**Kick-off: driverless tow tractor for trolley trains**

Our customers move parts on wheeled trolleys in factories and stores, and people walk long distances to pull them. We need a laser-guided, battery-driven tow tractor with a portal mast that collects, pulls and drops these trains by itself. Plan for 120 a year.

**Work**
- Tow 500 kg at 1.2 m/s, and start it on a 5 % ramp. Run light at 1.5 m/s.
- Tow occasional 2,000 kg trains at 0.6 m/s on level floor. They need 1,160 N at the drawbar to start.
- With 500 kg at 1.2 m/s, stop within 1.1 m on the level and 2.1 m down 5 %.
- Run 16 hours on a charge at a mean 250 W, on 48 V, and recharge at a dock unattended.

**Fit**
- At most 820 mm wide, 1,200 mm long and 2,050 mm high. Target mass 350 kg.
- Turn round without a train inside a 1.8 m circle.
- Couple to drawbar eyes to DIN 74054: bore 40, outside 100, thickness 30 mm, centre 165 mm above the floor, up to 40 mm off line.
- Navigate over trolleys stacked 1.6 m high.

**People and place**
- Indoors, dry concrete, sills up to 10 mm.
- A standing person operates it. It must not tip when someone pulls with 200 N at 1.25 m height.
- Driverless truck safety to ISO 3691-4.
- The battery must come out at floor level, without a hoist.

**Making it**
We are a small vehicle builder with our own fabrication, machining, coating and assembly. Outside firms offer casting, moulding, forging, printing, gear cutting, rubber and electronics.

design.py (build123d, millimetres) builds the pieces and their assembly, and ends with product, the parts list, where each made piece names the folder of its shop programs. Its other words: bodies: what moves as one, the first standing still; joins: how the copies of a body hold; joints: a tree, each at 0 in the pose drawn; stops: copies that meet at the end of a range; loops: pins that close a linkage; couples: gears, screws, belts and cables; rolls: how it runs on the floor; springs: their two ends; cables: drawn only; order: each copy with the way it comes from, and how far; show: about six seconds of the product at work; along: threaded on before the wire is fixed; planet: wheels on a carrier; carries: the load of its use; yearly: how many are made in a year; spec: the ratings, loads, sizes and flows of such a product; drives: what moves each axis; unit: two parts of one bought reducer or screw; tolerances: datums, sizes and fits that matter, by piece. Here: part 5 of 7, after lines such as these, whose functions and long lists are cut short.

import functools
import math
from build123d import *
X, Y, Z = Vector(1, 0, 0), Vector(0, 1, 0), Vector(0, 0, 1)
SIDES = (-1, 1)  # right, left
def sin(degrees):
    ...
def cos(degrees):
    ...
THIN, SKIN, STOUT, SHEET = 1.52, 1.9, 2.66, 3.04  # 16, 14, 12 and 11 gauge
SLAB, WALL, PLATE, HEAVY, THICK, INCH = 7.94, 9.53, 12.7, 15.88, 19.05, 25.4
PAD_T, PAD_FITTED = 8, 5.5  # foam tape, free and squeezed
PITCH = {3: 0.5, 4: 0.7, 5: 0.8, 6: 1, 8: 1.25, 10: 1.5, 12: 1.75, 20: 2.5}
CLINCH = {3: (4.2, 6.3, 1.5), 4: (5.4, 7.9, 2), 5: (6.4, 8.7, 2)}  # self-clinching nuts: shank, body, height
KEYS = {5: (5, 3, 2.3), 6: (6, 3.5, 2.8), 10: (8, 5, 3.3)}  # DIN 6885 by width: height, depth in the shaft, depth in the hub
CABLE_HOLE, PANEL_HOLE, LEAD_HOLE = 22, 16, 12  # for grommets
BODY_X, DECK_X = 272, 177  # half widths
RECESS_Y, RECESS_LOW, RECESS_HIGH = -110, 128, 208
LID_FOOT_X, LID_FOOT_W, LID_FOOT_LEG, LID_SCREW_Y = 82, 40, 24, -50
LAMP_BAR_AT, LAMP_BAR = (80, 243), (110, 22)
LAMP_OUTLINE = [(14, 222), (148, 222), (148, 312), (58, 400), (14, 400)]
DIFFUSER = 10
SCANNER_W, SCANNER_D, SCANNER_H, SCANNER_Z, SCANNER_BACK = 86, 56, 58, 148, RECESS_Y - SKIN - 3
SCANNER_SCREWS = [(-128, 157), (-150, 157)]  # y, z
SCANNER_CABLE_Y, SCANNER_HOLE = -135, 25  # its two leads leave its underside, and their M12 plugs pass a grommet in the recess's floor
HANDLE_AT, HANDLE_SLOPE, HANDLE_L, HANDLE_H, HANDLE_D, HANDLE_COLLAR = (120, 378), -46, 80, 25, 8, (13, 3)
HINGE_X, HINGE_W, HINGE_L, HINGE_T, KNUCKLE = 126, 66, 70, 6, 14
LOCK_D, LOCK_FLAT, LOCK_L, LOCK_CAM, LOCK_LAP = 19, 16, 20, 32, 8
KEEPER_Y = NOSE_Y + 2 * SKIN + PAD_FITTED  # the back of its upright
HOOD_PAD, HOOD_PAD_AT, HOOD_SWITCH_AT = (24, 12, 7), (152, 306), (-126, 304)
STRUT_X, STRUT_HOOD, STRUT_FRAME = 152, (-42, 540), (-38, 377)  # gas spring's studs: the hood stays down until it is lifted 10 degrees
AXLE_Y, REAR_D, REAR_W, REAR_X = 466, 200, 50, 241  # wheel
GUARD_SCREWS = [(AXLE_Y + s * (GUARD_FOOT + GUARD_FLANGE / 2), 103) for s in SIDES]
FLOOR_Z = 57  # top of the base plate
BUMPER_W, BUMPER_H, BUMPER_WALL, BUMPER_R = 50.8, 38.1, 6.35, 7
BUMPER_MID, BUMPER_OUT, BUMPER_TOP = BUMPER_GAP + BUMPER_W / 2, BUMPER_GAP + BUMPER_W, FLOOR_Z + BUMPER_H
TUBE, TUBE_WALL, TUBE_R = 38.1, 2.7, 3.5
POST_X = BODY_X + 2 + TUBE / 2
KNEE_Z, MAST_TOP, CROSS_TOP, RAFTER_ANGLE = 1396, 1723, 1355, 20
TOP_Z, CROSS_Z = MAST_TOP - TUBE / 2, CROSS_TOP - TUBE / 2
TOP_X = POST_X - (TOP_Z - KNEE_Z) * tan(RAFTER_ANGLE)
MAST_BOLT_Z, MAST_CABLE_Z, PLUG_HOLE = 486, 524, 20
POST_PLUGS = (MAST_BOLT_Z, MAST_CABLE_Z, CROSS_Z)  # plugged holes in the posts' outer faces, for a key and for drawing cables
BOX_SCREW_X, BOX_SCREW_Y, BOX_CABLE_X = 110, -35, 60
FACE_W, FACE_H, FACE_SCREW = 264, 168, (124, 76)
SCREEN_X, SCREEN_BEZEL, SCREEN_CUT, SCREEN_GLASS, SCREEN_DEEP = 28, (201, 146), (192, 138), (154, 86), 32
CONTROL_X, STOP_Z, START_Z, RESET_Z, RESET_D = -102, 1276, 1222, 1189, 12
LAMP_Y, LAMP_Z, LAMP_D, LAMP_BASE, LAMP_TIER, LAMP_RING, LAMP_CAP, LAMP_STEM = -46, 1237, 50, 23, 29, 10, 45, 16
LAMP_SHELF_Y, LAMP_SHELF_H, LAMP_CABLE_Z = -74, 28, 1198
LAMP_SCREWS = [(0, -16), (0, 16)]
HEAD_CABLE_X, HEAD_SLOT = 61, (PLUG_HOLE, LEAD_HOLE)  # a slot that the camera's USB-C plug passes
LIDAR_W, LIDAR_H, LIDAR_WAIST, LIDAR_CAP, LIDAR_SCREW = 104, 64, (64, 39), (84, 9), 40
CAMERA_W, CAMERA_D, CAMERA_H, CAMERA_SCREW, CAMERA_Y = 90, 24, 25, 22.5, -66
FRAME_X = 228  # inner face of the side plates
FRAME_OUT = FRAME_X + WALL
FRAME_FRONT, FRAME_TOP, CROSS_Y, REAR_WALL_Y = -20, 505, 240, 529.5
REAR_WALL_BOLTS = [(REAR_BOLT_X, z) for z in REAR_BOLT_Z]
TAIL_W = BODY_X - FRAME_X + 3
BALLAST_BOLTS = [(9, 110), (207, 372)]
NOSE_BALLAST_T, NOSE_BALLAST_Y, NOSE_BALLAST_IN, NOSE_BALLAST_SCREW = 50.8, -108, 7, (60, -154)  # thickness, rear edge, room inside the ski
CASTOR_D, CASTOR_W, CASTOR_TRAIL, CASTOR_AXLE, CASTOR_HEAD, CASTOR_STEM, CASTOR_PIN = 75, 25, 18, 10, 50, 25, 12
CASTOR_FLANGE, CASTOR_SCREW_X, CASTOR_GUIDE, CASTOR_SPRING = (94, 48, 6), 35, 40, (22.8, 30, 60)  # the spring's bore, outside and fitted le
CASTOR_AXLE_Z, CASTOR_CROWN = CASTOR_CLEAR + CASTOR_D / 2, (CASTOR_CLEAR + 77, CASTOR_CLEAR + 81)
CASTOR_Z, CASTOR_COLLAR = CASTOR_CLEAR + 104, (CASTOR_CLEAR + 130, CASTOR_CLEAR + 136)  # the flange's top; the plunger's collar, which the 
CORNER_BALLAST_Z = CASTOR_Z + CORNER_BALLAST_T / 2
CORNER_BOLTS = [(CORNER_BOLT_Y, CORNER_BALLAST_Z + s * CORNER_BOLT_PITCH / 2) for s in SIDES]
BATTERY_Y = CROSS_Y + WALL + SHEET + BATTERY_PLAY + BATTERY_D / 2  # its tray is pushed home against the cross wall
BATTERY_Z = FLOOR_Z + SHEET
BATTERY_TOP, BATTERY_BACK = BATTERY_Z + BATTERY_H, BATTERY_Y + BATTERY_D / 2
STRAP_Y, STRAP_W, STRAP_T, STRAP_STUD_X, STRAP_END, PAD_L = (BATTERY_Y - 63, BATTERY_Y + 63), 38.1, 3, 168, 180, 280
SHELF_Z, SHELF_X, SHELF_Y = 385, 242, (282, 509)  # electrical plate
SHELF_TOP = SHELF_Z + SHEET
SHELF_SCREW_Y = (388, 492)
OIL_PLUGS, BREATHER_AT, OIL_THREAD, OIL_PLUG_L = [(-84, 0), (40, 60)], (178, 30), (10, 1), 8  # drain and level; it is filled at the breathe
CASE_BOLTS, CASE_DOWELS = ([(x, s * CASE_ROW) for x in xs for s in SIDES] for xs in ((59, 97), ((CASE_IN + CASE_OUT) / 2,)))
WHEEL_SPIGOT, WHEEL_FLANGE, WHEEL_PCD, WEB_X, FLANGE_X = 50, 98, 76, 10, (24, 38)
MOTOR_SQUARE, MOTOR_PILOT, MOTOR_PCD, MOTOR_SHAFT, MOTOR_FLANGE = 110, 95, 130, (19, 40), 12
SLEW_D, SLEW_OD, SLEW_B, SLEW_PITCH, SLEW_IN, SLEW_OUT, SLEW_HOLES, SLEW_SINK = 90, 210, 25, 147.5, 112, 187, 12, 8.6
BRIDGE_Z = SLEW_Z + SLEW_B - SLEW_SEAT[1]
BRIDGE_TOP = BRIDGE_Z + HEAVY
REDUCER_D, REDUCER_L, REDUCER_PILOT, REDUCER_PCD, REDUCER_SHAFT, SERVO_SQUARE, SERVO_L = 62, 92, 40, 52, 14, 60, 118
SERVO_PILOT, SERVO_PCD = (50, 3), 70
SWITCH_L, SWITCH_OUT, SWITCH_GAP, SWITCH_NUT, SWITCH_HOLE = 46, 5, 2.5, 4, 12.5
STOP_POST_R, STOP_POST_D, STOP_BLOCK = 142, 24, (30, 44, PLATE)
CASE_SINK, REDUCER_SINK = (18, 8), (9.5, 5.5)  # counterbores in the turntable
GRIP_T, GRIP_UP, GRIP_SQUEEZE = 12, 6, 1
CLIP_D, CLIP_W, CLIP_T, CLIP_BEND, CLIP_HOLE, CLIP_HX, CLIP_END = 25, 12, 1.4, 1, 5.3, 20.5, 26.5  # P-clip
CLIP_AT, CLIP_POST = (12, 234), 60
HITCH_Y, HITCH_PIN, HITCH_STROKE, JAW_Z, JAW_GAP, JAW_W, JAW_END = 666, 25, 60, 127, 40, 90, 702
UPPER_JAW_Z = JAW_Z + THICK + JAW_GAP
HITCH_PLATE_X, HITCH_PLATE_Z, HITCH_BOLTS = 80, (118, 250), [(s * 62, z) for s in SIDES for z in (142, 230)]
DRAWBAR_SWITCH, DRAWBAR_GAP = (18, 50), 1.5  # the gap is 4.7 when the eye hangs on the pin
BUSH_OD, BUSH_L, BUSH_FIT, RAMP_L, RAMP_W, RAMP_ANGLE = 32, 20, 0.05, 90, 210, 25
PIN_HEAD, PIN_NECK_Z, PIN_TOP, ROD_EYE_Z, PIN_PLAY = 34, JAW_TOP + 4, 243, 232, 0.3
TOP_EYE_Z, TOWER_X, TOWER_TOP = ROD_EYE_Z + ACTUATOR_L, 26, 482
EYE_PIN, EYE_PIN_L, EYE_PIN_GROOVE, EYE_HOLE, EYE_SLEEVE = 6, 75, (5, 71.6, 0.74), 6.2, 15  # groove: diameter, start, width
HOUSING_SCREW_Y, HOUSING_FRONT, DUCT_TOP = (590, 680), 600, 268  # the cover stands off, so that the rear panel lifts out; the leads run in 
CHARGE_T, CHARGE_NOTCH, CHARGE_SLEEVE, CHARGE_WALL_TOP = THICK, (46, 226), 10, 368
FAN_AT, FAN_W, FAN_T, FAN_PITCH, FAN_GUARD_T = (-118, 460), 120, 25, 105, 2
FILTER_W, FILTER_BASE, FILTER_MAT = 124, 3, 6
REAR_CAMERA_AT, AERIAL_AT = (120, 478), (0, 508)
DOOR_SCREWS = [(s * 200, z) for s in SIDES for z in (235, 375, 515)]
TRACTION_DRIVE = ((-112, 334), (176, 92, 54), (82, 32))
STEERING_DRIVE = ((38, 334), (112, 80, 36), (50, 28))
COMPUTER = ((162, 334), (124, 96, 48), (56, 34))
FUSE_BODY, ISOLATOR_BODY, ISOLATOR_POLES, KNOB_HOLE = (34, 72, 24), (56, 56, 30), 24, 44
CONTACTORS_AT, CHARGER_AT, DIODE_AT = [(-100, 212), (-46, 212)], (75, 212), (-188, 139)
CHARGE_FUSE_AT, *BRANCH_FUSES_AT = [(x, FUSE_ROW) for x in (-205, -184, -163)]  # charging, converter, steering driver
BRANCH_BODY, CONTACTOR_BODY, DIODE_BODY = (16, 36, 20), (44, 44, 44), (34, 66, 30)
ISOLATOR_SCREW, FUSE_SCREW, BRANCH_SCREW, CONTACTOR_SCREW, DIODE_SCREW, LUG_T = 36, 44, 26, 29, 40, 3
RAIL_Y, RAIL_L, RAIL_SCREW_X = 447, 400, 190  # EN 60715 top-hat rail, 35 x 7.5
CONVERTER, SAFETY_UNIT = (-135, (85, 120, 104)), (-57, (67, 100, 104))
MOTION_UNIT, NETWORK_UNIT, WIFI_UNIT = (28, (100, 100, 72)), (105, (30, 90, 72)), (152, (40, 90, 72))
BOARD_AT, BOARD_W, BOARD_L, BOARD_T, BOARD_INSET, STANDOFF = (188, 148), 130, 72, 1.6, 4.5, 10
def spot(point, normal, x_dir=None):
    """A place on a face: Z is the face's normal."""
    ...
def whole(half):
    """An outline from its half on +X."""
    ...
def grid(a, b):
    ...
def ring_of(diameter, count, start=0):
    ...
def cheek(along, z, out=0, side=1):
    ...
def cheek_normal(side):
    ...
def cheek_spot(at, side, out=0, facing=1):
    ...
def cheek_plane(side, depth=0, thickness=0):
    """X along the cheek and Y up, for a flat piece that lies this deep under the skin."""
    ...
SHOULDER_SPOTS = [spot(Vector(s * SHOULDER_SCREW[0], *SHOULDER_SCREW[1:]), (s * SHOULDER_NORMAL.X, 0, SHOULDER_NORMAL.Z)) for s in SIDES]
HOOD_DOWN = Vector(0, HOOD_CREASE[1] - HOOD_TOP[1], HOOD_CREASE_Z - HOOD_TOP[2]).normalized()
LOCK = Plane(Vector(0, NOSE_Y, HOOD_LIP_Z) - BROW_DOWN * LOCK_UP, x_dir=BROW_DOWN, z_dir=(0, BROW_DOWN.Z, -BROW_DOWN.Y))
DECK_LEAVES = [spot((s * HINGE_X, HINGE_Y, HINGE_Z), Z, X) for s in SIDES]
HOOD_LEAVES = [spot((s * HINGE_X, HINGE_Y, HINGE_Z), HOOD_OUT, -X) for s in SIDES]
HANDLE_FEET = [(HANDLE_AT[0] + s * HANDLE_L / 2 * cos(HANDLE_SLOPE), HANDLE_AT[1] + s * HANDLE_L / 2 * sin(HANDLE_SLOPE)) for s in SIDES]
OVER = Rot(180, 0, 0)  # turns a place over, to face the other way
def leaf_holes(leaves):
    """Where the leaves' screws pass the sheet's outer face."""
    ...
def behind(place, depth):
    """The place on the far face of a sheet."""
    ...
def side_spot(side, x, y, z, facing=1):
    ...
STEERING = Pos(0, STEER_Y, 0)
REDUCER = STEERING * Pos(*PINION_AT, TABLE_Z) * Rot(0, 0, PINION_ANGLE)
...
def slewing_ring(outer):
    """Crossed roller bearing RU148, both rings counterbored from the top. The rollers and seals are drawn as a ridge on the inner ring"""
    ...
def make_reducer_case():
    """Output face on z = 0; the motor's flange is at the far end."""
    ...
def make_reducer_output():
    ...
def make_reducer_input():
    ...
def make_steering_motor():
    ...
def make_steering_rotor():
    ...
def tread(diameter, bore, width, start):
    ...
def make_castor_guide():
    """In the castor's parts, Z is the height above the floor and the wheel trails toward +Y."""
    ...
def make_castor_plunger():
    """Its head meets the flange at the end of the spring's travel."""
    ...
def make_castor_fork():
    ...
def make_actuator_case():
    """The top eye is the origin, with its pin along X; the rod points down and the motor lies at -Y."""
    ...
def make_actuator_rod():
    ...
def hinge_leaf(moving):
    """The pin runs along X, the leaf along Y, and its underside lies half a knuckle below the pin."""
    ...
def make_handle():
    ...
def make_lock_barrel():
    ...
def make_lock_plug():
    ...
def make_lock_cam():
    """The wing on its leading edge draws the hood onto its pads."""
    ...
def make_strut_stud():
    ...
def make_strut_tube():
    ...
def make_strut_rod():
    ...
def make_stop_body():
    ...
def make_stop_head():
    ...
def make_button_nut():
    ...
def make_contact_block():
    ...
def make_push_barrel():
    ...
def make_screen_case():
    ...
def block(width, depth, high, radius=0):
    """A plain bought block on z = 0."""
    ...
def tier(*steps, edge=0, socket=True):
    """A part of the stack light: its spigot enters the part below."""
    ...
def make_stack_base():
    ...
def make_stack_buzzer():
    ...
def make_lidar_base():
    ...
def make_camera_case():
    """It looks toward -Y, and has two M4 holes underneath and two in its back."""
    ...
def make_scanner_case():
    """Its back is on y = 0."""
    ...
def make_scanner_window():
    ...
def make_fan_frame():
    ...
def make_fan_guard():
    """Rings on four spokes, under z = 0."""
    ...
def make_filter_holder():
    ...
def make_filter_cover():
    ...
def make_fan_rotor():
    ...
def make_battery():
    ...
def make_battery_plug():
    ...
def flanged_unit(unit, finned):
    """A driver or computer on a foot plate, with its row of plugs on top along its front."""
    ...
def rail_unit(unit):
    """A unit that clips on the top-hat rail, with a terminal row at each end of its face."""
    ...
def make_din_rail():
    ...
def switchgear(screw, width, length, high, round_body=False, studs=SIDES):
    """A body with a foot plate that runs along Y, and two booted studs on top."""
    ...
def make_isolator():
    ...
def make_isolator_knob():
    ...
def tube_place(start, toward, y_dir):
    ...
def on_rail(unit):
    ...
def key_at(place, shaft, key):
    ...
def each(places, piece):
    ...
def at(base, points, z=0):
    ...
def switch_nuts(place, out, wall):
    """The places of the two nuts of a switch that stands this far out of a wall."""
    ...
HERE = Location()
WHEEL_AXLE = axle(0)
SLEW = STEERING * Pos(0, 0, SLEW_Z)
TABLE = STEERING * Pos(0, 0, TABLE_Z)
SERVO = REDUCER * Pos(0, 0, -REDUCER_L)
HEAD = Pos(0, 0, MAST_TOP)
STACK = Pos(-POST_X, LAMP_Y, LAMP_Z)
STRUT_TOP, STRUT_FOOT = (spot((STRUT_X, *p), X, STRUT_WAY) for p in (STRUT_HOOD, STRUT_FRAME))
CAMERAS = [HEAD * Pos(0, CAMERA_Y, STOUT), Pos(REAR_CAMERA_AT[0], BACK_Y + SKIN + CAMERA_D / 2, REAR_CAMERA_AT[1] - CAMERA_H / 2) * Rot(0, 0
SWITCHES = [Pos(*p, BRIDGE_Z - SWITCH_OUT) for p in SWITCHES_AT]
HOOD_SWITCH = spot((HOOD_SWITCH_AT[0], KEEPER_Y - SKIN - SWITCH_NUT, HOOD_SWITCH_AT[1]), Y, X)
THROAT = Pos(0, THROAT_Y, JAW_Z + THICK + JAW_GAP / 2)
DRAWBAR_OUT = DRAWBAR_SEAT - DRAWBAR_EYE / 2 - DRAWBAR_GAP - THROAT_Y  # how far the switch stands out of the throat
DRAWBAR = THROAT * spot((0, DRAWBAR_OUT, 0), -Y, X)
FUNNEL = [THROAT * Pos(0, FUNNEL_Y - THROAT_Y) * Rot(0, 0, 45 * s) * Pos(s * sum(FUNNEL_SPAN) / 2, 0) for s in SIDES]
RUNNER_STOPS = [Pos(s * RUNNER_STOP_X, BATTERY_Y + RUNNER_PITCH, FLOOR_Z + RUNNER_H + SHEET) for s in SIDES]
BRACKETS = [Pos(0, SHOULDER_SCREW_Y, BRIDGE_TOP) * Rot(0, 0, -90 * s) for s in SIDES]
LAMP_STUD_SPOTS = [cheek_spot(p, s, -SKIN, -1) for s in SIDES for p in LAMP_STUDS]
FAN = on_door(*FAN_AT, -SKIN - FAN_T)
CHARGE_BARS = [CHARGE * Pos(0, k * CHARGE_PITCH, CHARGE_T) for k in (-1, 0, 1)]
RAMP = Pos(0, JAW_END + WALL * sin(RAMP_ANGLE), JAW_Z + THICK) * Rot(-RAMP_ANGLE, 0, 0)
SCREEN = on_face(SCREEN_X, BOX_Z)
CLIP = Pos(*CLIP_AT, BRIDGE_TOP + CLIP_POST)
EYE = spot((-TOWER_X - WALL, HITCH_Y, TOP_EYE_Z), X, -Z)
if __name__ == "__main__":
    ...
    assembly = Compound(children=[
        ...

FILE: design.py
        *each([WHEEL_AXLE * Pos(*p, WEB_X) * OVER for p in ring_of(WHEEL_PCD, 6)], cap_screw(10, 30)),  # Wheel screw, thread lock
        # Steering.
        Pos(0, 0, BRIDGE_Z) * make_bridge(),  # Bridge-1
        Pos(STRUT_X, *STRUT_FRAME) * make_strut_hanger(),  # Strut hanger-1
        *each(at(HERE, BRIDGE_BOLTS, BRIDGE_TOP), cap_screw(10, 35)),  # Ledge screw, thread lock
        TABLE * make_turntable(),  # Turntable-1
        *each(at(TABLE, CASE_BOLTS, HEAVY - CASE_SINK[1]), cap_screw(10, 30)),  # Turntable screw, thread lock
        TABLE * Pos(0, 0, HEAVY) * make_slewing_hub(),  # Slewing hub-1
        TABLE * Pos(0, 0, HEAVY + GRIP_UP) * make_cable_grip(),  # Cable grip-1
        SLEW * slewing_ring(False),  # Slewing bearing inner ring-1
        SLEW * slewing_ring(True),  # Slewing bearing outer ring-1
        SLEW * NIPPLE * make_grease_nipple(),  # Grease nipple-1
        SLEW * make_ring_gear(),  # Ring gear-1
        *each(at(SLEW, ring_of(SLEW_IN, SLEW_HOLES, 15), SLEW_B - SLEW_SINK), cap_screw(8, 50)),  # Inner ring screw, thread lock
        *each(at(SLEW, RING_SCREWS, SLEW_B - SLEW_SINK), cap_screw(8, 30)),  # Ring gear screw, thread lock
        *each(at(STEERING, SLEW_BOLTS, BRIDGE_TOP), cap_screw(8, 55)),  # Bridge screw, thread lock
        REDUCER * make_reducer_case(),  # Steering reducer case-1
        PINION * make_reducer_output(),  # Steering reducer output-1
        REDUCER * make_reducer_input(),  # Steering reducer input-1
        *each(at(REDUCER, ring_of(REDUCER_PCD, 4, 45), HEAVY - REDUCER_SINK[1]), cap_screw(5, 20)),  # Reducer screw, thread lock
        SERVO * make_steering_motor(),  # Steering motor case-1
        SERVO * make_steering_rotor(),  # Steering motor rotor-1
        key_at(SERVO, REDUCER_SHAFT, SERVO_KEY),  # Steering motor key-1
        *each([SERVO * Pos(*p, -7) * OVER for p in ring_of(SERVO_PCD, 4, 45)], cap_screw(5, 16)),  # Steering motor screw, thread lock
        key_at(PINION, REDUCER_SHAFT, REDUCER_KEY),  # Steering key-1
        PINION * make_steering_pinion(),  # Steering pinion-1
        PINION * Pos(0, 0, PINION_UP[1]) * ring(5.3, 20, 1.5),  # Steering pinion washer-1
        PINION * Pos(0, 0, PINION_UP[1] + 1.5) * button_screw(5, 12),  # Steering pinion screw, thread lock-1
        TABLE * Pos(0, STOP_POST_R, HEAVY) * make_stop_post(),  # Stop post-1
        TABLE * Pos(0, STOP_POST_R) * OVER * cap_screw(10, 35),  # Stop post screw, thread lock-1
        *each(STOP_BLOCKS, make_stop_block()),  # Stop block
        *each([place for stop in STOP_BLOCKS for place in at(stop, STOP_SCREWS, STOP_BLOCK[2] + HEAVY)], cap_screw(8, 25)),  # Stop block screw, thread lock
        *each(SWITCHES, stepped(0, (12, SWITCH_L), edge=0.5)),  # Proximity switch
        *each([nut_ for place in SWITCHES for nut_ in switch_nuts(place, SWITCH_OUT, HEAVY)], nut(12, 17, SWITCH_NUT)),  # Proximity switch nut
        Pos(*CLIP_POST_AT, BRIDGE_TOP) * standoff(5, 8, CLIP_POST, 10),  # Clip post-1
        CLIP * make_clip_band(),  # P-clip-1
        CLIP * Pos(CLIP_HX, 0, 2 * CLIP_T + 0.2) * button_screw(5, 10),  # Clip screw, thread lock-1
        # Ballast, castors and battery.
        *each([Pos(x, 0, 0) for x in (-FRAME_X, INCH - FRAME_X, FRAME_X - INCH, FRAME_X - 2 * INCH)], make_ballast()),  # Ballast
        *each([side_spot(s, FRAME_X - 2 * INCH, *p, -1) for s in SIDES for p in BALLAST_BOLTS], cap_screw(12, 80)),  # Ballast screw
        *each([side_spot(s, FRAME_OUT, *p) for s in SIDES for p in BALLAST_BOLTS], nut(12, 18, 10.8, 3.6)),  # Ballast nut
        Pos(0, 0, FLOOR_Z) * make_nose_ballast(),  # Nose ballast-1
        *each(at(HERE, NOSE_BALLAST_SCREWS, FLOOR_Z + NOSE_BALLAST_T), cap_screw(8, 60)),  # Nose ballast screw, thread lock
        *each([Pos(0, 0, CORNER_BALLAST_Z) * Rot(0, 90 - 90 * s, 0) for s in SIDES], make_corner_ballast()),  # Corner ballast
        *each([side_spot(s, FRAME_OUT, *p) for s in SIDES for p in CORNER_BOLTS], cap_screw(12, 30)),  # Corner ballast screw, thread lock
        *each(at(HERE, CASTORS), make_castor_guide()),  # Castor guide
        *each(at(HERE, CASTORS, CASTOR_COLLAR[1]), ring(*CASTOR_SPRING)),  # Castor spring
        *each(at(HERE, CASTORS), make_castor_plunger()),  # Castor plunger

        *each(at(HERE, CASTORS), make_castor_fork()),  # Castor fork
        *each([spot((x, y + CASTOR_TRAIL, CASTOR_AXLE_Z), X) for x, y in CASTORS], tread(CASTOR_D, CASTOR_AXLE + 0.1, CASTOR_W, -CASTOR_W / 2)),  # Castor wheel
        *each([behind(place, CASTOR_FLANGE[2]) for castor in at(HERE, CASTORS, CASTOR_Z) for place in at(castor, CASTOR_SCREWS)], cap_screw(8, 20)),  # Castor screw, thread lock
        *each([Pos(0, BATTERY_Y, FLOOR_Z) * Rot(0, 0, -90 * s) for s in SIDES], make_battery_runner()),  # Battery runner
        *each(at(HERE, RUNNER_SCREWS, FLOOR_Z + SHEET), cap_screw(6, 12)),  # Runner screw, thread lock
        *each(RUNNER_STOPS, cap_screw(5, 12)),  # Tray stop screw, thread lock
        Pos(0, BATTERY_Y, BATTERY_Z) * make_battery_tray(),  # Battery tray-1
        Pos(0, BATTERY_Y, BATTERY_Z) * make_battery(),  # Battery-1
        BATTERY_SOCKET * make_battery_plug(),  # Battery plug-1
        *each([Pos(0, y, BATTERY_Z) * Rot(0, 0, 90) for y in STRAP_Y], make_battery_strap()),  # Battery strap
        *each([Pos(0, y, BATTERY_TOP + PAD_FITTED - PAD_T) for y in STRAP_Y], block(PAD_L, 30, PAD_T)),  # Strap pad
        *each(at(HERE, STRAP_STUDS, FLOOR_Z), stepped(0, (6, 16))),  # Strap stud
        *each(at(HERE, STRAP_STUDS, BATTERY_Z + STRAP_T), nut(6, 10, 5.2, 1.8)),  # Strap nut
        *each(at(HERE, TRAY_SCREWS, BATTERY_Z), cap_screw(8, 12)),  # Tray screw, thread lock
        Pos(0, REAR_WALL_Y, 0) * make_rear_wall(),  # Rear wall-1
        *each([spot((x, REAR_WALL_Y, z), Y) for x, z in whole(REAR_WALL_BOLTS)], cap_screw(12, 25)),  # Rear wall screw, thread lock
        # Electrics.
        Pos(0, 0, SHELF_Z) * make_electrical_plate(),  # Electrical plate-1
        *each([Pos(s * (FRAME_X + WALL / 2), y, SHELF_TOP) for s in SIDES for y in SHELF_SCREW_Y], cap_screw(4, 12)),  # Electrical plate screw, thread lock
        Pos(*TRACTION_DRIVE[0], SHELF_TOP) * flanged_unit(TRACTION_DRIVE, True),  # Traction driver-1
        Pos(*STEERING_DRIVE[0], SHELF_TOP) * flanged_unit(STEERING_DRIVE, False),  # Steering driver-1
        Pos(*COMPUTER[0], SHELF_TOP) * flanged_unit(COMPUTER, True),  # Computer-1
        *each([place * OVER for place in at(HERE, SHELF_UNIT_SCREWS + RAIL_SCREWS, SHELF_Z)], clinch_nut(4)),  # Clinch nut M4
        *each(at(HERE, SHELF_UNIT_SCREWS, SHELF_TOP + LUG_T) + at(HERE, RAIL_SCREWS, SHELF_TOP + 1), cap_screw(4, 8)),  # Unit screw, thread lock
        Pos(0, RAIL_Y, SHELF_TOP) * make_din_rail(),  # Equipment rail-1
        on_rail(CONVERTER) * rail_unit(CONVERTER),  # Converter-1
        on_rail(SAFETY_UNIT) * rail_unit(SAFETY_UNIT),  # Safety controller-1
        on_rail(MOTION_UNIT) * rail_unit(MOTION_UNIT),  # Motion controller-1
        on_rail(NETWORK_UNIT) * rail_unit(NETWORK_UNIT),  # Ethernet switch-1
        on_rail(WIFI_UNIT) * rail_unit(WIFI_UNIT),  # WiFi client-1
        MAIN_SWITCH * make_isolator(),  # Isolator-1
        MAIN_SWITCH * Pos(0, 0, ISOLATOR_BODY[2]) * make_isolator_knob(),  # Isolator knob-1
        MAIN_FUSE * switchgear(FUSE_SCREW, *FUSE_BODY, studs=()),  # Main fuse-1
        *each(at(HERE, BRANCH_FUSES_AT, BRIDGE_TOP), switchgear(BRANCH_SCREW, *BRANCH_BODY)),  # Branch fuse
        Pos(*CHARGE_FUSE_AT, BRIDGE_TOP) * switchgear(BRANCH_SCREW, *BRANCH_BODY),  # Charging fuse-1
        Pos(*DIODE_AT, BRIDGE_TOP) * switchgear(DIODE_SCREW, *DIODE_BODY),  # Charging diode-1
        Pos(*CHARGER_AT, BRIDGE_TOP) * switchgear(CONTACTOR_SCREW, *CONTACTOR_BODY, True),  # Charging contactor-1
        *each(at(HERE, CONTACTORS_AT, BRIDGE_TOP), switchgear(CONTACTOR_SCREW, *CONTACTOR_BODY, True)),  # Contactor
        *each(at(HERE, BRIDGE_UNIT_SCREWS, BRIDGE_TOP + LUG_T) + [place * Pos(y, x, SHEET) for place in BRACKETS for x, y in BRACKET_SCREWS], cap_screw(5, 12)),  # Switchgear screw, thread lock
        *each([place * Pos(0, 0, LUG_T) for place in RISER_SCREWS], cap_screw(5, 12)),  # Switchgear screw, thread lock
        BOARD * make_io_board(),  # IO board-1
        *each(at(BOARD, BOARD_HOLES, -STANDOFF), standoff(3, 5.5, STANDOFF, 6)),  # Standoff
        *each(at(BOARD, BOARD_HOLES, BOARD_T), button_screw(3, 6)),  # Board screw, thread lock
        *each(BRACKETS, make_cover_bracket()),  # Cover bracket
        # Body.
        HERE * make_right_side(),  # Right side-1
        HERE * make_left_side(),  # Left side-1
        HERE * make_lid(),  # Lid-1
        *each([Pos(s * LID_FOOT_X, 0) for s in SIDES], make_lid_foot()),  # Lid foot
        *each(at(HERE, LID_SCREWS, BRIDGE_TOP + SHEET), cap_screw(6, 12)),  # Lid screw, thread lock
        HERE * make_rear_cap(),  # Rear cap-1
        HERE * make_nose(),  # Nose-1
        HERE * make_recess_liner(),  # Recess liner-1
        HERE * make_lock_keeper(),  # Lock keeper-1
        *each([spot((x, KEEPER_Y - SKIN, z), -Y, X) for x, z in whole([HOOD_PAD_AT])], block(*HOOD_PAD)),  # Hood pad
        HOOD_SWITCH * stepped(0, (12, SWITCH_L), edge=0.5),  # Hood switch-1
        *each(switch_nuts(HOOD_SWITCH, SWITCH_NUT, SKIN), nut(12, 17, SWITCH_NUT)),  # Proximity switch nut
        *each([behind(place, SKIN) for place in leaf_holes(DECK_LEAVES) + leaf_holes(HOOD_LEAVES) + [on_door(x, z, -SKIN) for x, z in DOOR_SCREWS]], clinch_nut(5)),  # Clinch nut M5
        *each([behind(place, SKIN) for place in CRADLE_SCREWS] + [behind(place, SKIN + SHEET) for place in SHOULDER_SPOTS], clinch_nut(5)),  # Clinch nut M5
        *each([behind(place, SHEET) for place in RISER_SCREWS + RUNNER_STOPS], clinch_nut(5)),  # Clinch nut M5
        *each(SHOULDER_SPOTS, button_screw(5, 8)),  # Shoulder screw, thread lock
        *each(SCANNERS, make_right_scanner_bracket()),  # Right scanner bracket
        *each(SCANNERS, make_left_scanner_bracket()),  # Left scanner bracket
        *each([scanner * place * Pos(0, 0, SKIN) for scanner in SCANNERS for place in CRADLE_SCREWS], button_screw(5, 8)),  # Scanner bracket screw, thread lock
        *each([scanner * Pos(0, SCANNER_BACK, SCANNER_Z) for scanner in SCANNERS], make_scanner_case()),  # Safety scanner case
        *each([scanner * Pos(0, SCANNER_BACK, SCANNER_Z) for scanner in SCANNERS], make_scanner_window()),  # Safety scanner window
        *each([scanner * side_spot(s, SCANNER_W / 2 + SKIN, y, z) for scanner in SCANNERS for s in SIDES for y, z in SCANNER_SCREWS], button_screw(4, 8)),  # Scanner screw, thread lock
        *each([cheek_plane(s, SKIN, DIFFUSER).location for s in SIDES], make_diffuser()),  # Diffuser
        *each([cheek_plane(s, SKIN + DIFFUSER, SKIN).location for s in SIDES], make_button_plate()),  # Button plate
        *each([cheek_plane(s, SKIN + 1, 8).location * Pos(LAMP_BAR_AT[0], LAMP_OUTLINE[0][1] - 2) for s in SIDES], block(LAMP_BAR[0], 4, 8)),  # Cheek lamp
        *each(LAMP_STUD_SPOTS, stepped(0, (6.5, 1), (5, 20))),  # Weld stud
        *each([place * Pos(0, 0, 1) for place in LAMP_STUD_SPOTS], ring(5.3, 8, DIFFUSER - 1)),  # Lamp spacer
        *each([place * Pos(0, 0, DIFFUSER + SKIN) for place in LAMP_STUD_SPOTS], nut(5, 8, 4.7, 1.5)),  # Lamp nut
        *each([place for place, _ in STOPS], make_stop_body()),  # Stop button body
        *each([place for place, _ in STOPS], make_stop_head()),  # Stop button head
        *each([behind(*stop) for stop in STOPS], make_button_nut()),  # Stop button nut
        *each([place for place, _ in STOPS], make_contact_block()),  # Stop button contacts
        *each([place for place, _ in PUSHES], make_push_barrel()),  # Push button barrel
        *each([place for place, _ in PUSHES[:2]], stepped(5, (22.5, 11), edge=0.8)),  # Blue button
        PUSHES[2][0] * stepped(5, (22.5, 11), edge=0.8),  # Green button-1
        *each([behind(*push) for push in PUSHES], make_button_nut()),  # Push button nut
        *each([place for place, _ in PUSHES], make_contact_block()),  # Push button contacts
        Pos(0, AXLE_Y, 0) * make_right_guard(),  # Right guard-1
        Pos(0, AXLE_Y, 0) * make_left_guard(),  # Left guard-1
        *each([side_spot(s, BODY_X + STOUT, *p) for s in SIDES for p in GUARD_SCREWS], button_screw(6, 16)),  # Guard screw, thread lock
        *each([Pos(s * (BODY_X - TAIL_W / 2), 0, 0) for s in SIDES], make_tail_cover()),  # Tail cover
        DOOR * make_rear_panel(),  # Rear panel-1
        *each([on_door(*p) for p in DOOR_SCREWS], button_screw(5, 8)),  # Rear panel screw, thread lock
        FAN * make_fan_frame(),  # Fan frame-1
        FAN * make_fan_rotor(),  # Fan rotor-1
        FAN * make_fan_guard(),  # Fan guard-1
        *each(at(FAN, grid(FAN_PITCH / 2, FAN_PITCH / 2), FAN_T + SKIN + FILTER_BASE), button_screw(4, 40)),  # Fan screw
        *each([behind(place, FAN_GUARD_T) for place in at(FAN, grid(FAN_PITCH / 2, FAN_PITCH / 2))], nut(4, 7, 3.2, 1.8)),  # Fan nut
        on_door(*FAN_AT) * make_filter_holder(),  # Filter holder-1
        on_door(*FAN_AT, FILTER_BASE) * block(FAN_W, FAN_W, FILTER_MAT, 6),  # Filter mat-1
        on_door(*FAN_AT) * make_filter_cover(),  # Filter cover-1
        on_door(*AERIAL_AT) * stepped(-12, (12, 0), (46, 15), edge=1),  # Aerial-1
        behind(on_door(*AERIAL_AT), SKIN) * nut(12, 17, 4),  # Aerial nut-1
        Pos(0, SCANNER_CABLE_Y, RECESS_LOW) * grommet(SCANNER_HOLE, SKIN),  # Body grommet-1
        # Hood.
        HERE * make_hood_middle(),  # Hood middle-1
        HERE * make_right_hood_wing(),  # Right hood wing-1
        HERE * make_left_hood_wing(),  # Left hood wing-1
        spot((STRUT_X - SLAB, *STRUT_HOOD), X, HOOD_DOWN) * make_strut_lug(),  # Strut lug-1
        *each(DECK_LEAVES, hinge_leaf(False)),  # Hinge deck leaf
        *each(HOOD_LEAVES, hinge_leaf(True)),  # Hinge hood leaf
        *each([place * Pos(0, 0, HINGE_T - 3) for place in leaf_holes(DECK_LEAVES) + leaf_holes(HOOD_LEAVES)], button_screw(5, 8)),  # Hinge screw, thread lock
        *each([cheek_spot(p, s) for s in SIDES for p in HANDLE_FEET], ring(4.3, *HANDLE_COLLAR, 0.8)),  # Handle collar
        *each([spot(cheek(*HANDLE_AT, HANDLE_COLLAR[1], s), cheek_normal(s), Vector(cheek(*HANDLE_FEET[1], 0, s)) - Vector(cheek(*HANDLE_AT, 0, s))) for s in SIDES], make_handle()),  # Handle
        *each([cheek_spot(p, s, -SKIN, -1) for s in SIDES for p in HANDLE_FEET], button_screw(4, 12)),  # Handle screw, thread lock
        LOCK.location * make_lock_barrel(),  # Lock barrel-1
        LOCK.location * make_lock_plug(),  # Lock plug-1
        LOCK.location * make_lock_cam(),  # Lock cam-1
        behind(LOCK.location, SKIN) * Rot(0, 0, 30) * nut(LOCK_D, 22, 3),  # Lock nut-1
        *each([STRUT_TOP, STRUT_FOOT], make_strut_stud()),  # Gas spring stud
        STRUT_TOP * make_strut_tube(),  # Gas spring tube-1
        STRUT_FOOT * make_strut_rod(),  # Gas spring rod-1
        # Hitch and charging contacts.
        Pos(0, REAR_WALL_Y, 0) * make_hitch_plate(),  # Hitch plate-1
        *each([spot((x, REAR_WALL_Y - PLATE, z), -Y) for x, z in HITCH_BOLTS], hex_screw(12, 25, 18, 7.5)),  # Hitch screw, thread lock
        Pos(0, HITCH_Y, JAW_Z) * make_lower_jaw(),  # Lower clevis plate-1
        Pos(0, HITCH_Y, UPPER_JAW_Z) * make_upper_jaw(),  # Upper clevis plate-1
        THROAT * make_hitch_throat(),  # Hitch throat-1
        *each(FUNNEL, make_hitch_cheek()),  # Hitch cheek
        DRAWBAR * stepped(0, DRAWBAR_SWITCH, edge=0.5),  # Drawbar switch-1
        *each(switch_nuts(DRAWBAR, DRAWBAR_OUT, PLATE), nut(DRAWBAR_SWITCH[0], 24, SWITCH_NUT)),  # Drawbar switch nut
        RAMP * make_guide_plate(),  # Guide plate-1
        *each([Pos(x, HITCH_Y, 0) for x in (-TOWER_X - WALL, TOWER_X)], make_actuator_post()),  # Actuator post
        *each([Pos(0, HITCH_Y, z) for z in (JAW_Z + THICK - BUSH_L, UPPER_JAW_Z)], ring(HITCH_PIN, BUSH_OD, BUSH_L, 0.6)),  # Hitch bush
        Pos(0, HITCH_Y, 0) * make_hitch_pin(),  # Hitch pin-1
        spot((-16, HITCH_Y, ROD_EYE_Z), X) * ring(3.6, 6, 32, 0.4),  # Spring pin-1
        Pos(0, HITCH_Y, TOP_EYE_Z) * make_actuator_case(),  # Hitch actuator case-1
        Pos(0, HITCH_Y, TOP_EYE_Z) * make_actuator_rod(),  # Hitch actuator rod-1
        *each([side_spot(s, TOWER_X, HITCH_Y, TOP_EYE_Z, -1) for s in SIDES], ring(EYE_HOLE, 12, EYE_SLEEVE)),  # Actuator sleeve
        EYE * make_eye_pin(),  # Actuator pin-1
        EYE * Pos(0, 0, EYE_PIN_GROOVE[1] + 0.02) * make_e_clip(),  # E-clip-1
        HERE * make_hitch_cover(),  # Hitch cover-1
        HERE * make_hitch_cover_front(),  # Hitch cover front-1
        *each([Pos(x, 0, 0) for x in (-JAW_W / 2 - THIN, JAW_W / 2)], make_hitch_cover_side()),  # Hitch cover side
        *each([side_spot(s, JAW_W / 2 + THIN, y, UPPER_JAW_Z + THICK / 2) for s in SIDES for y in HOUSING_SCREW_Y], button_screw(5, 10)),  # Hitch cover screw, thread lock
        CHARGE * make_charging_block(),  # Charging block-1
        *each(CHARGE_BARS, make_charging_contact()),  # Charging contact
        *each(at(CHARGE, CHARGE_STUDS + CHARGE_SCREWS), ring(6.2, CHARGE_SLEEVE, CHARGE_T)),  # Charging sleeve
        *each(at(CHARGE, CHARGE_STUDS, -1.6) + at(CHARGE, CHARGE_SCREWS, CHARGE_T), ring(6.4, 12, 1.6)),  # Charging washer
        *each([place * OVER for place in at(CHARGE, CHARGE_STUDS, -1.6)], cap_screw(6, 30)),  # Contact screw, thread lock
        *each(at(CHARGE, CHARGE_SCREWS, CHARGE_T + 1.6), button_screw(6, 30)),  # Charging block screw, thread lock
        # Mast.
        tube_place((-POST_X, 0, BUMPER_TOP), (-POST_X, 0, KNEE_Z), -X) * make_right_post(),  # Right post-1
        tube_place((POST_X, 0, BUMPER_TOP), (POST_X, 0, KNEE_Z), X) * make_left_post(),  # Left post-1
        *each([tube_place((s * POST_X, 0, KNEE_Z), (s * TOP_X, 0, TOP_Z), (s * cos(RAFTER_ANGLE), 0, sin(RAFTER_ANGLE))) for s in SIDES], make_rafter()),  # Rafter
        tube_place((-TOP_X, 0, TOP_Z), (TOP_X, 0, TOP_Z), Z) * make_top_bar(),  # Top bar-1
        Pos(-CROSSBAR[0] / 2, 0, CROSS_Z) * make_crossbar(),  # Crossbar-1
        *each([Pos(s * POST_X, 0, BUMPER_TOP) for s in SIDES], make_foot_plug()),  # Foot plug
        *each([spot((s * POST_X, 0, BUMPER_TOP - BUMPER_WALL), -Z) for s in SIDES], cap_screw(10, 20)),  # Mast foot screw, thread lock
        *each([side_spot(s, BODY_X + 2 + TUBE_WALL, 0, MAST_BOLT_Z) for s in SIDES], cap_screw(10, 25)),  # Mast screw, thread lock
        *each([side_spot(s, BODY_X, 0, MAST_BOLT_Z) for s in SIDES], ring(10.5, 20, 2)),  # Mast washer
        *each([side_spot(s, POST_X + TUBE / 2, 0, z) for s in SIDES for z in POST_PLUGS], make_hole_plug()),  # Hole plug
        *each([side_spot(s, POST_X - TUBE / 2, 0, MAST_CABLE_Z, -1) for s in SIDES], grommet(CABLE_HOLE, TUBE_WALL)),  # Post grommet
        spot((-POST_X, -TUBE / 2, LAMP_CABLE_Z), -Y) * grommet(LEAD_HOLE, TUBE_WALL),  # Lead grommet-1
        HEAD * Pos(HEAD_CABLE_X, 0, STOUT) * make_camera_grommet(),  # Camera grommet-1
        *each([spot((s * BOX_CABLE_X, -TUBE / 2 - THIN, CROSS_Z), -Y) for s in SIDES], grommet(PANEL_HOLE, THIN)),  # Screen grommet
        HEAD * make_sensor_housing(),  # Sensor housing-1
        HEAD * Pos(0, 0, STOUT) * make_lidar_base(),  # Lidar base-1
        HEAD * Pos(0, 0, STOUT + LIDAR_H) * stepped(0, LIDAR_WAIST),  # Lidar window-1
        HEAD * Pos(0, 0, STOUT + LIDAR_H + LIDAR_WAIST[1]) * stepped(0, LIDAR_CAP, edge=2.5),  # Lidar cap-1
        *each([HEAD * Pos(*p) * OVER for p in grid(LIDAR_SCREW, LIDAR_SCREW)], button_screw(5, 10)),  # Lidar screw, thread lock
        *each(CAMERAS, make_camera_case()),  # Camera case
        *each([place * Pos(0, 0.5 - CAMERA_D / 2, 4) for place in CAMERAS], block(CAMERA_W - 10, 1, CAMERA_H - 8)),  # Camera window
        *each([HEAD * Pos(s * CAMERA_SCREW, CAMERA_Y) * OVER for s in SIDES] + [behind(on_door(REAR_CAMERA_AT[0] + s * CAMERA_SCREW, REAR_CAMERA_AT[1]), SKIN) for s in SIDES], button_screw(4, 8)),  # Camera screw, thread lock
        Pos(-POST_X, 0, LAMP_Z) * make_lamp_bracket(),  # Lamp bracket-1
        STACK * make_stack_base(),  # Stack light base-1
        *each([STACK * Pos(0, 0, LAMP_BASE + k * (LAMP_TIER + LAMP_RING)) for k in range(3)], tier((LAMP_D, LAMP_TIER))),  # Stack light lens
        *each([STACK * Pos(0, 0, LAMP_BASE + LAMP_TIER + k * (LAMP_TIER + LAMP_RING)) for k in range(2)], tier((LAMP_D + 1, LAMP_RING), edge=0.5)),  # Stack light ring
        STACK * Pos(0, 0, LAMP_BASE + 3 * LAMP_TIER + 2 * LAMP_RING) * make_stack_buzzer(),  # Stack light buzzer-1
        *each([behind(place, THIN) for place in at(STACK, LAMP_SCREWS)], ring(4.3, 9, 0.5)),  # Stack light washer
        *each([behind(place, THIN + 0.5) for place in at(STACK, LAMP_SCREWS)], button_screw(4, 12)),  # Stack light screw
        HERE * make_screen_back(),  # Screen back-1
        HERE * make_screen_box(),  # Screen box-1
        *each([behind(place, 2 * THIN) for place in BOX_SCREWS], clinch_nut(4)),  # Clinch nut M4
        *each(BOX_SCREWS, button_screw(4, 8)),  # Screen box screw, thread lock

        FACE * make_faceplate(),  # Faceplate-1
        *each([behind(place, 2 * THIN) for place in at(FACE, grid(*FACE_SCREW))], clinch_nut(3)),  # Clinch nut M3
        *each(at(FACE, grid(*FACE_SCREW)), button_screw(3, 6)),  # Faceplate screw, thread lock
        SCREEN * make_screen_case(),  # Touch screen case-1
        SCREEN * Pos(0, 0, 4) * block(*SCREEN_GLASS, 1.5),  # Touch screen glass-1
        *each([behind(SCREEN * Pos(*p), 2 * THIN) for p in grid(60, SCREEN_CUT[1] / 2 + 3.5)], block(16, 8, 18)),  # Touch screen clamp
        on_face(CONTROL_X, RESET_Z) * stepped(-20, (RESET_D, 0), (RESET_D + 3, 2), (RESET_D - 3, 3.5), edge=0.4),  # Reset button-1
        behind(on_face(CONTROL_X, RESET_Z), 2 * THIN) * nut(RESET_D, 17, 4),  # Reset button nut-1
    ])


# ================================================================ product
def made(material, finish, **more):
    return {"material": material, "finish": finish, **more}


def bought(name, material=None, finish=None, grams=None, **more):
    return {"bought": name, **({"material": material, "finish": finish, "grams": grams} if material else {}), **more}


def thread(d, start, end, pitch=None, male=False):
    return {"male": male, "d": d, "pitch": pitch or PITCH[d], "from": list(start), "to": list(end)}


def tapped(d, places, depth):
    """Threads that go in at these places."""
    return [thread(d, place.position, (place * Pos(0, 0, -depth)).position) for place in places]


def axial(d, pitch, z0, z1, male=False):
    return [thread(d, (0, 0, z0), (0, 0, z1), pitch, male)]


S235, DC01, ALLOY, CASE_STEEL = "mild steel S235", "steel DC01", "alloy steel 42CrMo4", "case-hardening steel 16MnCr5"
BLACK, WHITE, TEAL = "#26262b paint", "#eceaf0 paint", "#00798c paint"
PIECES = {
    **{name: made(S235, BLACK) for name in (
        "Base plate", "Side plate", "Cross wall", "Rear post", "Wall pin", "Rear wall", "Bridge", "Strut hanger", "Mast boss", "Guard boss", "Front rail", "Right corner rail", "Left corner rail",
        "Right side rail", "Left side rail", "Lip plate", "Lip bracket", "Ballast", "Battery strap", "Hitch plate", "Lower clevis plate", "Upper clevis plate", "Hitch throat", "Guide plate",
        "Actuator post", "Right post", "Left post", "Rafter", "Top bar", "Crossbar", "Foot plug")},
    **{name: made(DC01, BLACK) for name in ("Right guard", "Left guard", "Sensor housing", "Lamp bracket", "Screen back", "Hitch cover", "Hitch cover side", "Battery tray")},
    **{name: made(DC01, WHITE) for name in ("Right side", "Left side", "Lid", "Lid foot", "Rear cap", "Nose", "Recess liner", "Lock keeper", "Rear panel", "Tail cover", "Button plate")},
    **{name: made(DC01, TEAL) for name in ("Hood middle", "Right hood wing", "Left hood wing", "Screen box", "Right scanner bracket", "Left scanner bracket")},
    **{name: made("galvanised steel DX51D", "zinc steel") for name in ("Electrical plate", "Cover bracket")},
    **{name: made(S235, "zinc steel") for name in ("Turntable", "Stop block")},
    **{name: made("steel C45", "blackened steel") for name in ("Stub axle", "Wheel spacer", "Gear spacer", "Slewing hub", "Stop post")},
    **{name: made(CASE_STEEL, "ground steel") for name in ("Countershaft", "Motor pinion", "Steering pinion", "Wheel gear", "Counter gear")},
    **{name: made(ALLOY, "blackened steel") for name in ("Wheel shaft", "Ring gear", "Hitch pin")},
    **{name: made("aluminium 6061-T6", "aluminium") for name in ("Gear case", "Gear cover")},
    "Strut lug": made(S235, TEAL),
    "Faceplate": made("aluminium 5052-H32", "#d5d5da paint"),
    "Diffuser": made("acrylic", "#bfe3ff plastic"),
    "Charging block": made("acetal (POM)", "black plastic"),
    "Charging contact": made("copper", "copper"),
    "Cable grip": made("rubber NBR", "black rubber"),
    "IO board": made("FR4", "green plastic"),
    **{name: made(S235, BLACK) for name in ("Nose ballast", "Hitch cheek", "Corner ballast")},
    "Battery runner": made("galvanised steel DX51D", "zinc steel"),
    "Hitch cover front": made(DC01, BLACK),
    "Bridge ledge": made(S235, BLACK),
}
for name, piece in PIECES.items():
    piece["folder"] = name.lower().replace(" ", "_")

TRACTION_MOTOR = "servo motor 48 V 1.5 kW, 3000 rpm, 4.8 N m, flange 110, with shaft seal, 4 N m spring brake with spring-return hand release and release switch, and safety encoder"
STEERING_MOTOR = "servo motor 48 V 400 W, 3000 rpm, 1.27 N m, flange 60, with absolute safety encoder"
PLANETARY = "planetary reducer 50:1, size 60, 40 N m"
SLEWING = "bolted crossed roller bearing RU148 UU 90 x 210 x 25, static 76.8 kN"
DRIVE_WHEEL = "drive wheel 250 x 80 with an elastic solid rubber tyre of 65 Shore A, cast iron, six holes on 76, 650 kg"
REAR_WHEEL = "polyurethane wheel 200 x 50, cast iron, bored for two bearings 6206, 850 kg"
CASTOR = "sprung stabiliser castor 75 x 25, swivelling, polyurethane, 150 kg, preload 400 N, 10 N/mm, travel 12"
ACTUATOR = "electric linear actuator 24 V, 300 N, 25 mm/s, stroke 60, self-locking, with end switches, potentiometer and hand winding socket"
STOP_BUTTON = "emergency stop button 22 mm, 36 mm head, twist release, 2 NC"
PUSH_BUTTON = "lit push button for a 22 mm hole, flush, spring return, 1 NO, 24 V"
CAM_LOCK = "quarter-turn cam lock 19 mm, grip 20, cam 32 with a run-up wing, with a detent at both ends"
GAS_SPRING = "gas spring 120 N, 245 long, stroke 90, rod 6, tube 15, on M6 ball studs"
HINGE = "surface hinge 66 x 140, black, three holes a leaf"
STACK_LIGHT = "LED stack light 50 mm, three tiers with buzzer, 24 V 5 W"
TOUCH_SCREEN = "7 inch touch screen 24 V 8 W, Ethernet, cut-out 192 x 138, with four clamps"
LIDAR = "navigation lidar 360 degrees, 24 V 10 W, Ethernet"
SCANNER = "safety laser scanner 24 V 4 W, switched warning and protective fields, two outputs, Ethernet, on two leads with M12 plugs"
CAMERA = "depth camera 90 x 24 x 25, USB, 5 V 3 W"
SWITCH = "inductive proximity switch M12 x 1, 4 mm, PNP, 24 V"
AXIAL_FAN = "axial fan 120 x 120 x 25, 24 V 4 W, 135 m3/h"
BRUSH = "strip brush 340 long in an aluminium holder"
ISOLATOR = "two-pole battery isolator switch 48 V 200 A, with a link between its inlets"
RESET_BUTTON = "metal push button 12 mm, momentary, 1 NO, 24 V"
AERIAL = "WiFi puck aerial 46 mm, 2.4 and 5 GHz"
# Screws in tapped metal are set with thread lock, as are the ball studs and standoffs. The others have a lock nut or a spring washer.
PIECES |= {
    **{name: bought(f"ISO4762 {size}") for name, size in {
        "Axle screw, thread lock": "M8x20", "Gear cover screw, thread lock": "M6x25", "Traction motor screw, thread lock": "M8x25",
        "Wheel screw, thread lock": "M10x30", "Turntable screw, thread lock": "M10x30", "Inner ring screw, thread lock": "M8x50",
        "Ring gear screw, thread lock": "M8x30", "Bridge screw, thread lock": "M8x55", "Reducer screw, thread lock": "M5x20", "Steering motor screw, thread lock": "M5x16",
        "Stop post screw, thread lock": "M10x35", "Stop block screw, thread lock": "M8x25", "Tray screw, thread lock": "M8x12", "Rear wall screw, thread lock": "M12x25",
        "Electrical plate screw, thread lock": "M4x12", "Unit screw, thread lock": "M4x8", "Switchgear screw, thread lock": "M5x12", "Lid screw, thread lock": "M6x12",
        "Ledge screw, thread lock": "M10x35", "Nose ballast screw, thread lock": "M8x60", "Corner ballast screw, thread lock": "M12x30", "Castor screw, thread lock": "M8x20",
        "Runner screw, thread lock": "M6x12", "Tray stop screw, thread lock": "M5x12",
        "Mast foot screw, thread lock": "M10x20", "Mast screw, thread lock": "M10x25", "Ballast screw": "M12x80", "Contact screw, thread lock": "M6x30"}.items()},
    **{name: bought(f"ISO7380 {size}") for name, size in {
        "Lip bracket screw, thread lock": "M6x10", "Lip screw, thread lock": "M6x16", "Brush screw, thread lock": "M5x10", "Motor pinion screw, thread lock": "M6x12",
        "Steering pinion screw, thread lock": "M5x12", "Board screw, thread lock": "M3x6", "Clip screw, thread lock": "M5x10", "Shoulder screw, thread lock": "M5x8",
        "Scanner bracket screw, thread lock": "M5x8", "Scanner screw, thread lock": "M4x8", "Guard screw, thread lock": "M6x16", "Rear panel screw, thread lock": "M5x8",
        "Hinge screw, thread lock": "M5x8", "Handle screw, thread lock": "M4x12", "Hitch cover screw, thread lock": "M5x10", "Charging block screw, thread lock": "M6x30",
        "Lidar screw, thread lock": "M5x10", "Camera screw, thread lock": "M4x8", "Screen box screw, thread lock": "M4x8", "Faceplate screw, thread lock": "M3x6",
        "Edge rail screw, thread lock": "M4x12", "Stack light screw": "M4x12", "Fan screw": "M4x40"}.items()},
    **{f"Clinch nut M{d}": bought(f"CLINCH M{d}") for d in CLINCH},
    "Axle washer": bought("ISO7089 M20"), "Axle nut": bought("ISO7040 M20"), "Mast washer": bought("ISO7089 M10"), "Lamp nut": bought("ISO7040 M5"), "Fan nut": bought("ISO10511 M4"),
    "Ballast nut": bought("ISO7040 M12"), "Strap stud": bought("STUD M6x16"), "Strap nut": bought("ISO7040 M6"), "Charging washer": bought("ISO7089 M6"),
    "Stack light washer": bought("DIN137 M4"), "E-clip": bought("DIN6799 5"), "Dowel": bought("ISO2338 6x20"), "Hitch screw, thread lock": bought("ISO4017 M12x25"),
    **{f"Tail bearing {part} ring": bought("BEARING 6005") for part in ("inner", "outer")},
    # The wheel shaft's and the countershaft's bearings in the gear case have both rings pressed, and so have the wider clearance C3.
    **{f"{name} bearing {part} ring": bought(f"deep groove ball bearing {size}", "bearing steel", "ground steel", grams * share)
       for name, size, grams in (("Rear", "6206-2RS 30 x 62 x 16", 200), ("Wheel", "6207 C3 35 x 72 x 17", 290), ("Counter", "6004 C3 20 x 42 x 12", 69))
       for part, share in (("inner", 0.3), ("outer", 0.7))},
    **{name: bought(f"parallel key DIN6885 A {width} x {KEYS[width][0]} x {length}, steel C45", "steel C45", "bright steel", round(0.007 * width * KEYS[width][0] * length, 1))
       for name, (width, length, _) in (("Wheel gear key", WHEEL_KEY), ("Counter gear key", COUNTER_KEY), ("Motor key", MOTOR_KEY), ("Steering key", REDUCER_KEY), ("Steering motor key", SERVO_KEY))},
    "Circlip": bought("shaft circlip DIN 471 25 x 1.2, groove 23.9 x 1.3", "spring steel", "blackened spring steel", 2, flexible=True),
    "Shaft seal": bought("rotary shaft seal 40 x 62 x 7, type AS, nbr", "rubber", "black rubber", 27),
    "End cap": bought("gearbox end cap VK 35 x 7, steel cup in nbr", "rubber", "black rubber", 11),
    "Motor pinion washer": bought("penny washer M6 x 25", "steel", "zinc steel", 5),
    "Steering pinion washer": bought("penny washer M5 x 20", "steel", "zinc steel", 3),
    "Spring pin": bought("spring pin ISO 8752 6 x 32", "spring steel", "blackened spring steel", 4),
    "Actuator sleeve": bought("spacer sleeve 6.2 x 12 x 15, steel", "steel", "zinc steel", 10),
    "Actuator pin": bought("grooved clevis pin 6 x 75, for an E-clip 5", "steel C45", "zinc steel", 17),
    "Charging sleeve": bought("spacer sleeve 6.2 x 10 x 19, brass", "brass", "brass", 8),
    "Lamp spacer": bought("spacer sleeve 5.3 x 8 x 9, steel", "steel", "zinc steel", 2),
    "Clip post": bought("brass standoff M5, 60 high, male and female", "brass", "brass", 28, threads=axial(5, 0.8, -1.2, -10, True) + axial(5, 0.8, CLIP_POST, CLIP_POST - 10)),
    "P-clip": bought("nylon P-clip 25 mm, 12 wide, M5, black", "pa6", "black plastic", 2.3),
    "Hitch bush": bought("sintered bronze bush 25 x 32 x 20", "sintered bronze", "bronze", 42),
    "Weld stud": bought("weld stud M5 x 20, ISO 13918 PT, steel 4.8", S235, "copper plated steel", 3, threads=axial(5, 0.8, 2, 20, True)),
    "Standoff": bought("brass board standoff M3, 10 high, male and female", "brass", "brass", 2.2, threads=axial(3, 0.5, -0.75, -6, True) + axial(3, 0.5, 10, 4)),
    "Grease nipple": bought("straight grease nipple M6 x 1", "zinc steel", "zinc steel", 3, threads=axial(6, 1, -5.5, 0, True)),
    "Oil plug": bought("taper screw plug DIN 906 M10 x 1, with thread sealant", "steel", "zinc steel", 3.9, threads=axial(*OIL_THREAD, 0, -OIL_PLUG_L, True)),
    "Breather": bought("gearbox breather plug M10 x 1 with sintered filter", "brass", "brass", 16, threads=axial(*OIL_THREAD, 0, -OIL_PLUG_L, True)),
    "Camera grommet": bought("oval open grommet for a 12 x 20 mm slot in a 5.5 mm wall", "rubber EPDM", "black rubber", 1.3),
    "Hole plug": bought("snap-in blanking plug for a 20 mm hole", "pa66", "black plastic", 1.3),
    **{f"{name} grommet": bought(f"open grommet for a {hole} mm hole in a {wall} mm wall", "rubber EPDM", "black rubber", grams)
       for name, hole, wall, grams in (("Post", CABLE_HOLE, 2.5, 1.2), ("Body", SCANNER_HOLE, 2, 1.5), ("Lead", LEAD_HOLE, 2.5, 0.6), ("Screen", PANEL_HOLE, 1.5, 0.8), ("Floor", PANEL_HOLE, PLATE, 2))},
    "Strap pad": bought("self-adhesive foam rubber tape 30 x 8, EPDM", "foam", "black rubber", 12),
    "Hood pad": bought("self-adhesive foam rubber buffer 24 x 12 x 7, EPDM", "foam", "black rubber", 0.5),
    "Rail plug": bought("tube plug 50.8 x 38.1, ribbed", "LDPE", "black plastic", 11),
    "Traction motor case": bought(TRACTION_MOTOR, "aluminium and steel", "black paint", 4500),
    "Traction motor brake": bought(TRACTION_MOTOR, "steel", "zinc steel", 1000),
    "Brake release lever": bought(TRACTION_MOTOR, "steel", "zinc steel", 90),
    "Traction motor encoder": bought(TRACTION_MOTOR, "aluminium", "black paint", 250),
    "Traction motor rotor": bought(TRACTION_MOTOR, "steel", "ground steel", 1800, threads=axial(6, 1, MOTOR_SHAFT[1], MOTOR_SHAFT[1] - 14)),
    "Steering motor case": bought(STEERING_MOTOR, "aluminium and steel", "black paint", 1000),
    "Steering motor rotor": bought(STEERING_MOTOR, "steel", "ground steel", 370),
    "Steering reducer case": bought(PLANETARY, "steel", "#1d4f9c paint", 950, threads=tapped(5, at(HERE, ring_of(REDUCER_PCD, 4, 45)) + [Pos(*p, -REDUCER_L) * OVER for p in ring_of(SERVO_PCD, 4, 45)], 12)),
    "Steering reducer output": bought(PLANETARY, "steel", "ground steel", 200, threads=axial(5, 0.8, PINION_UP[1] - 0.5, PINION_UP[1] - 14.5)),
    "Steering reducer input": bought(PLANETARY, "steel", "ground steel", 80),
    "Slewing bearing inner ring": bought(SLEWING, "bearing steel", "ground steel", 1860),
    "Slewing bearing outer ring": bought(SLEWING, "bearing steel", "ground steel", 3040, threads=tapped(6, [NIPPLE], 7)),
    "Drive wheel": bought(DRIVE_WHEEL, "cast iron", "dark grey paint", 6500),
    "Drive tyre": bought(DRIVE_WHEEL, "rubber", "black rubber", 1400),
    "Rear wheel": bought(REAR_WHEEL, "cast iron", "dark grey paint", 3400),
    "Rear tyre": bought(REAR_WHEEL, "polyurethane", "black rubber", 520),
    "Castor guide": bought(CASTOR, "steel", "zinc steel", 570),
    "Castor spring": bought(CASTOR, "spring steel", "zinc steel", 70),
    "Castor plunger": bought(CASTOR, "steel", "ground steel", 260),
    "Castor fork": bought(CASTOR, "steel", "zinc steel", 160),
    "Castor wheel": bought(CASTOR, "polyurethane on aluminium", "#b0402a rubber", 190),
    "Hitch actuator case": bought(ACTUATOR, "aluminium", "aluminium", 800),
    "Hitch actuator rod": bought(ACTUATOR, "aluminium", "aluminium", 90),
    "Proximity switch": bought(SWITCH, "brass", "nickel", 28, threads=axial(12, 1, 0, SWITCH_L, True)),
    "Proximity switch nut": bought("lock nut M12 x 1", "brass", "nickel", 4, threads=axial(12, 1, 0, 4)),
    "Hood switch": bought("fail-safe inductive switch M12 x 1, 4 mm, two safety outputs, 24 V", "brass", "nickel", 30, threads=axial(12, 1, 0, SWITCH_L, True)),
    "Drawbar switch": bought("fail-safe inductive switch M18 x 1, 8 mm, flush, two safety outputs that are on while it is clear, 24 V", "brass", "nickel", 55, threads=axial(DRAWBAR_SWITCH[0], 1, 0, DRAWBAR_SWITCH[1], True)),
    "Drawbar switch nut": bought("lock nut M18 x 1", "brass", "nickel", 8, threads=axial(DRAWBAR_SWITCH[0], 1, 0, SWITCH_NUT)),
    "Battery": bought("lithium iron phosphate battery 48 V 84 Ah, with management, protection and thermistors, CAN, a charge enable contact and a shrouded socket", "steel case", "#1f3c78 paint", 38000),
    "Battery plug": bought("touch-safe keyed battery plug 48 V 120 A, two poles, and pilot contacts that break first", "PC", "blue plastic", 90),
    "Traction driver": bought("servo driver 48 V, 40 A, 80 A peak, CAN, 24 V logic supply, safe stop 1 and torque off, brake and encoder outputs, precharge", "aluminium", "#e0782a paint", 1100),
    "Steering driver": bought("servo driver 48 V, 10 A, 30 A peak, CAN, 24 V logic supply, safe torque off, encoder output", "aluminium", "#e0782a paint", 400),
    "Computer": bought("fanless computer 24 V 25 W, Ethernet, USB", "aluminium", "dark grey paint", 900),
    "Equipment rail": bought("top-hat rail EN 60715 35 x 7.5 x 400", "steel", "zinc steel", 140),
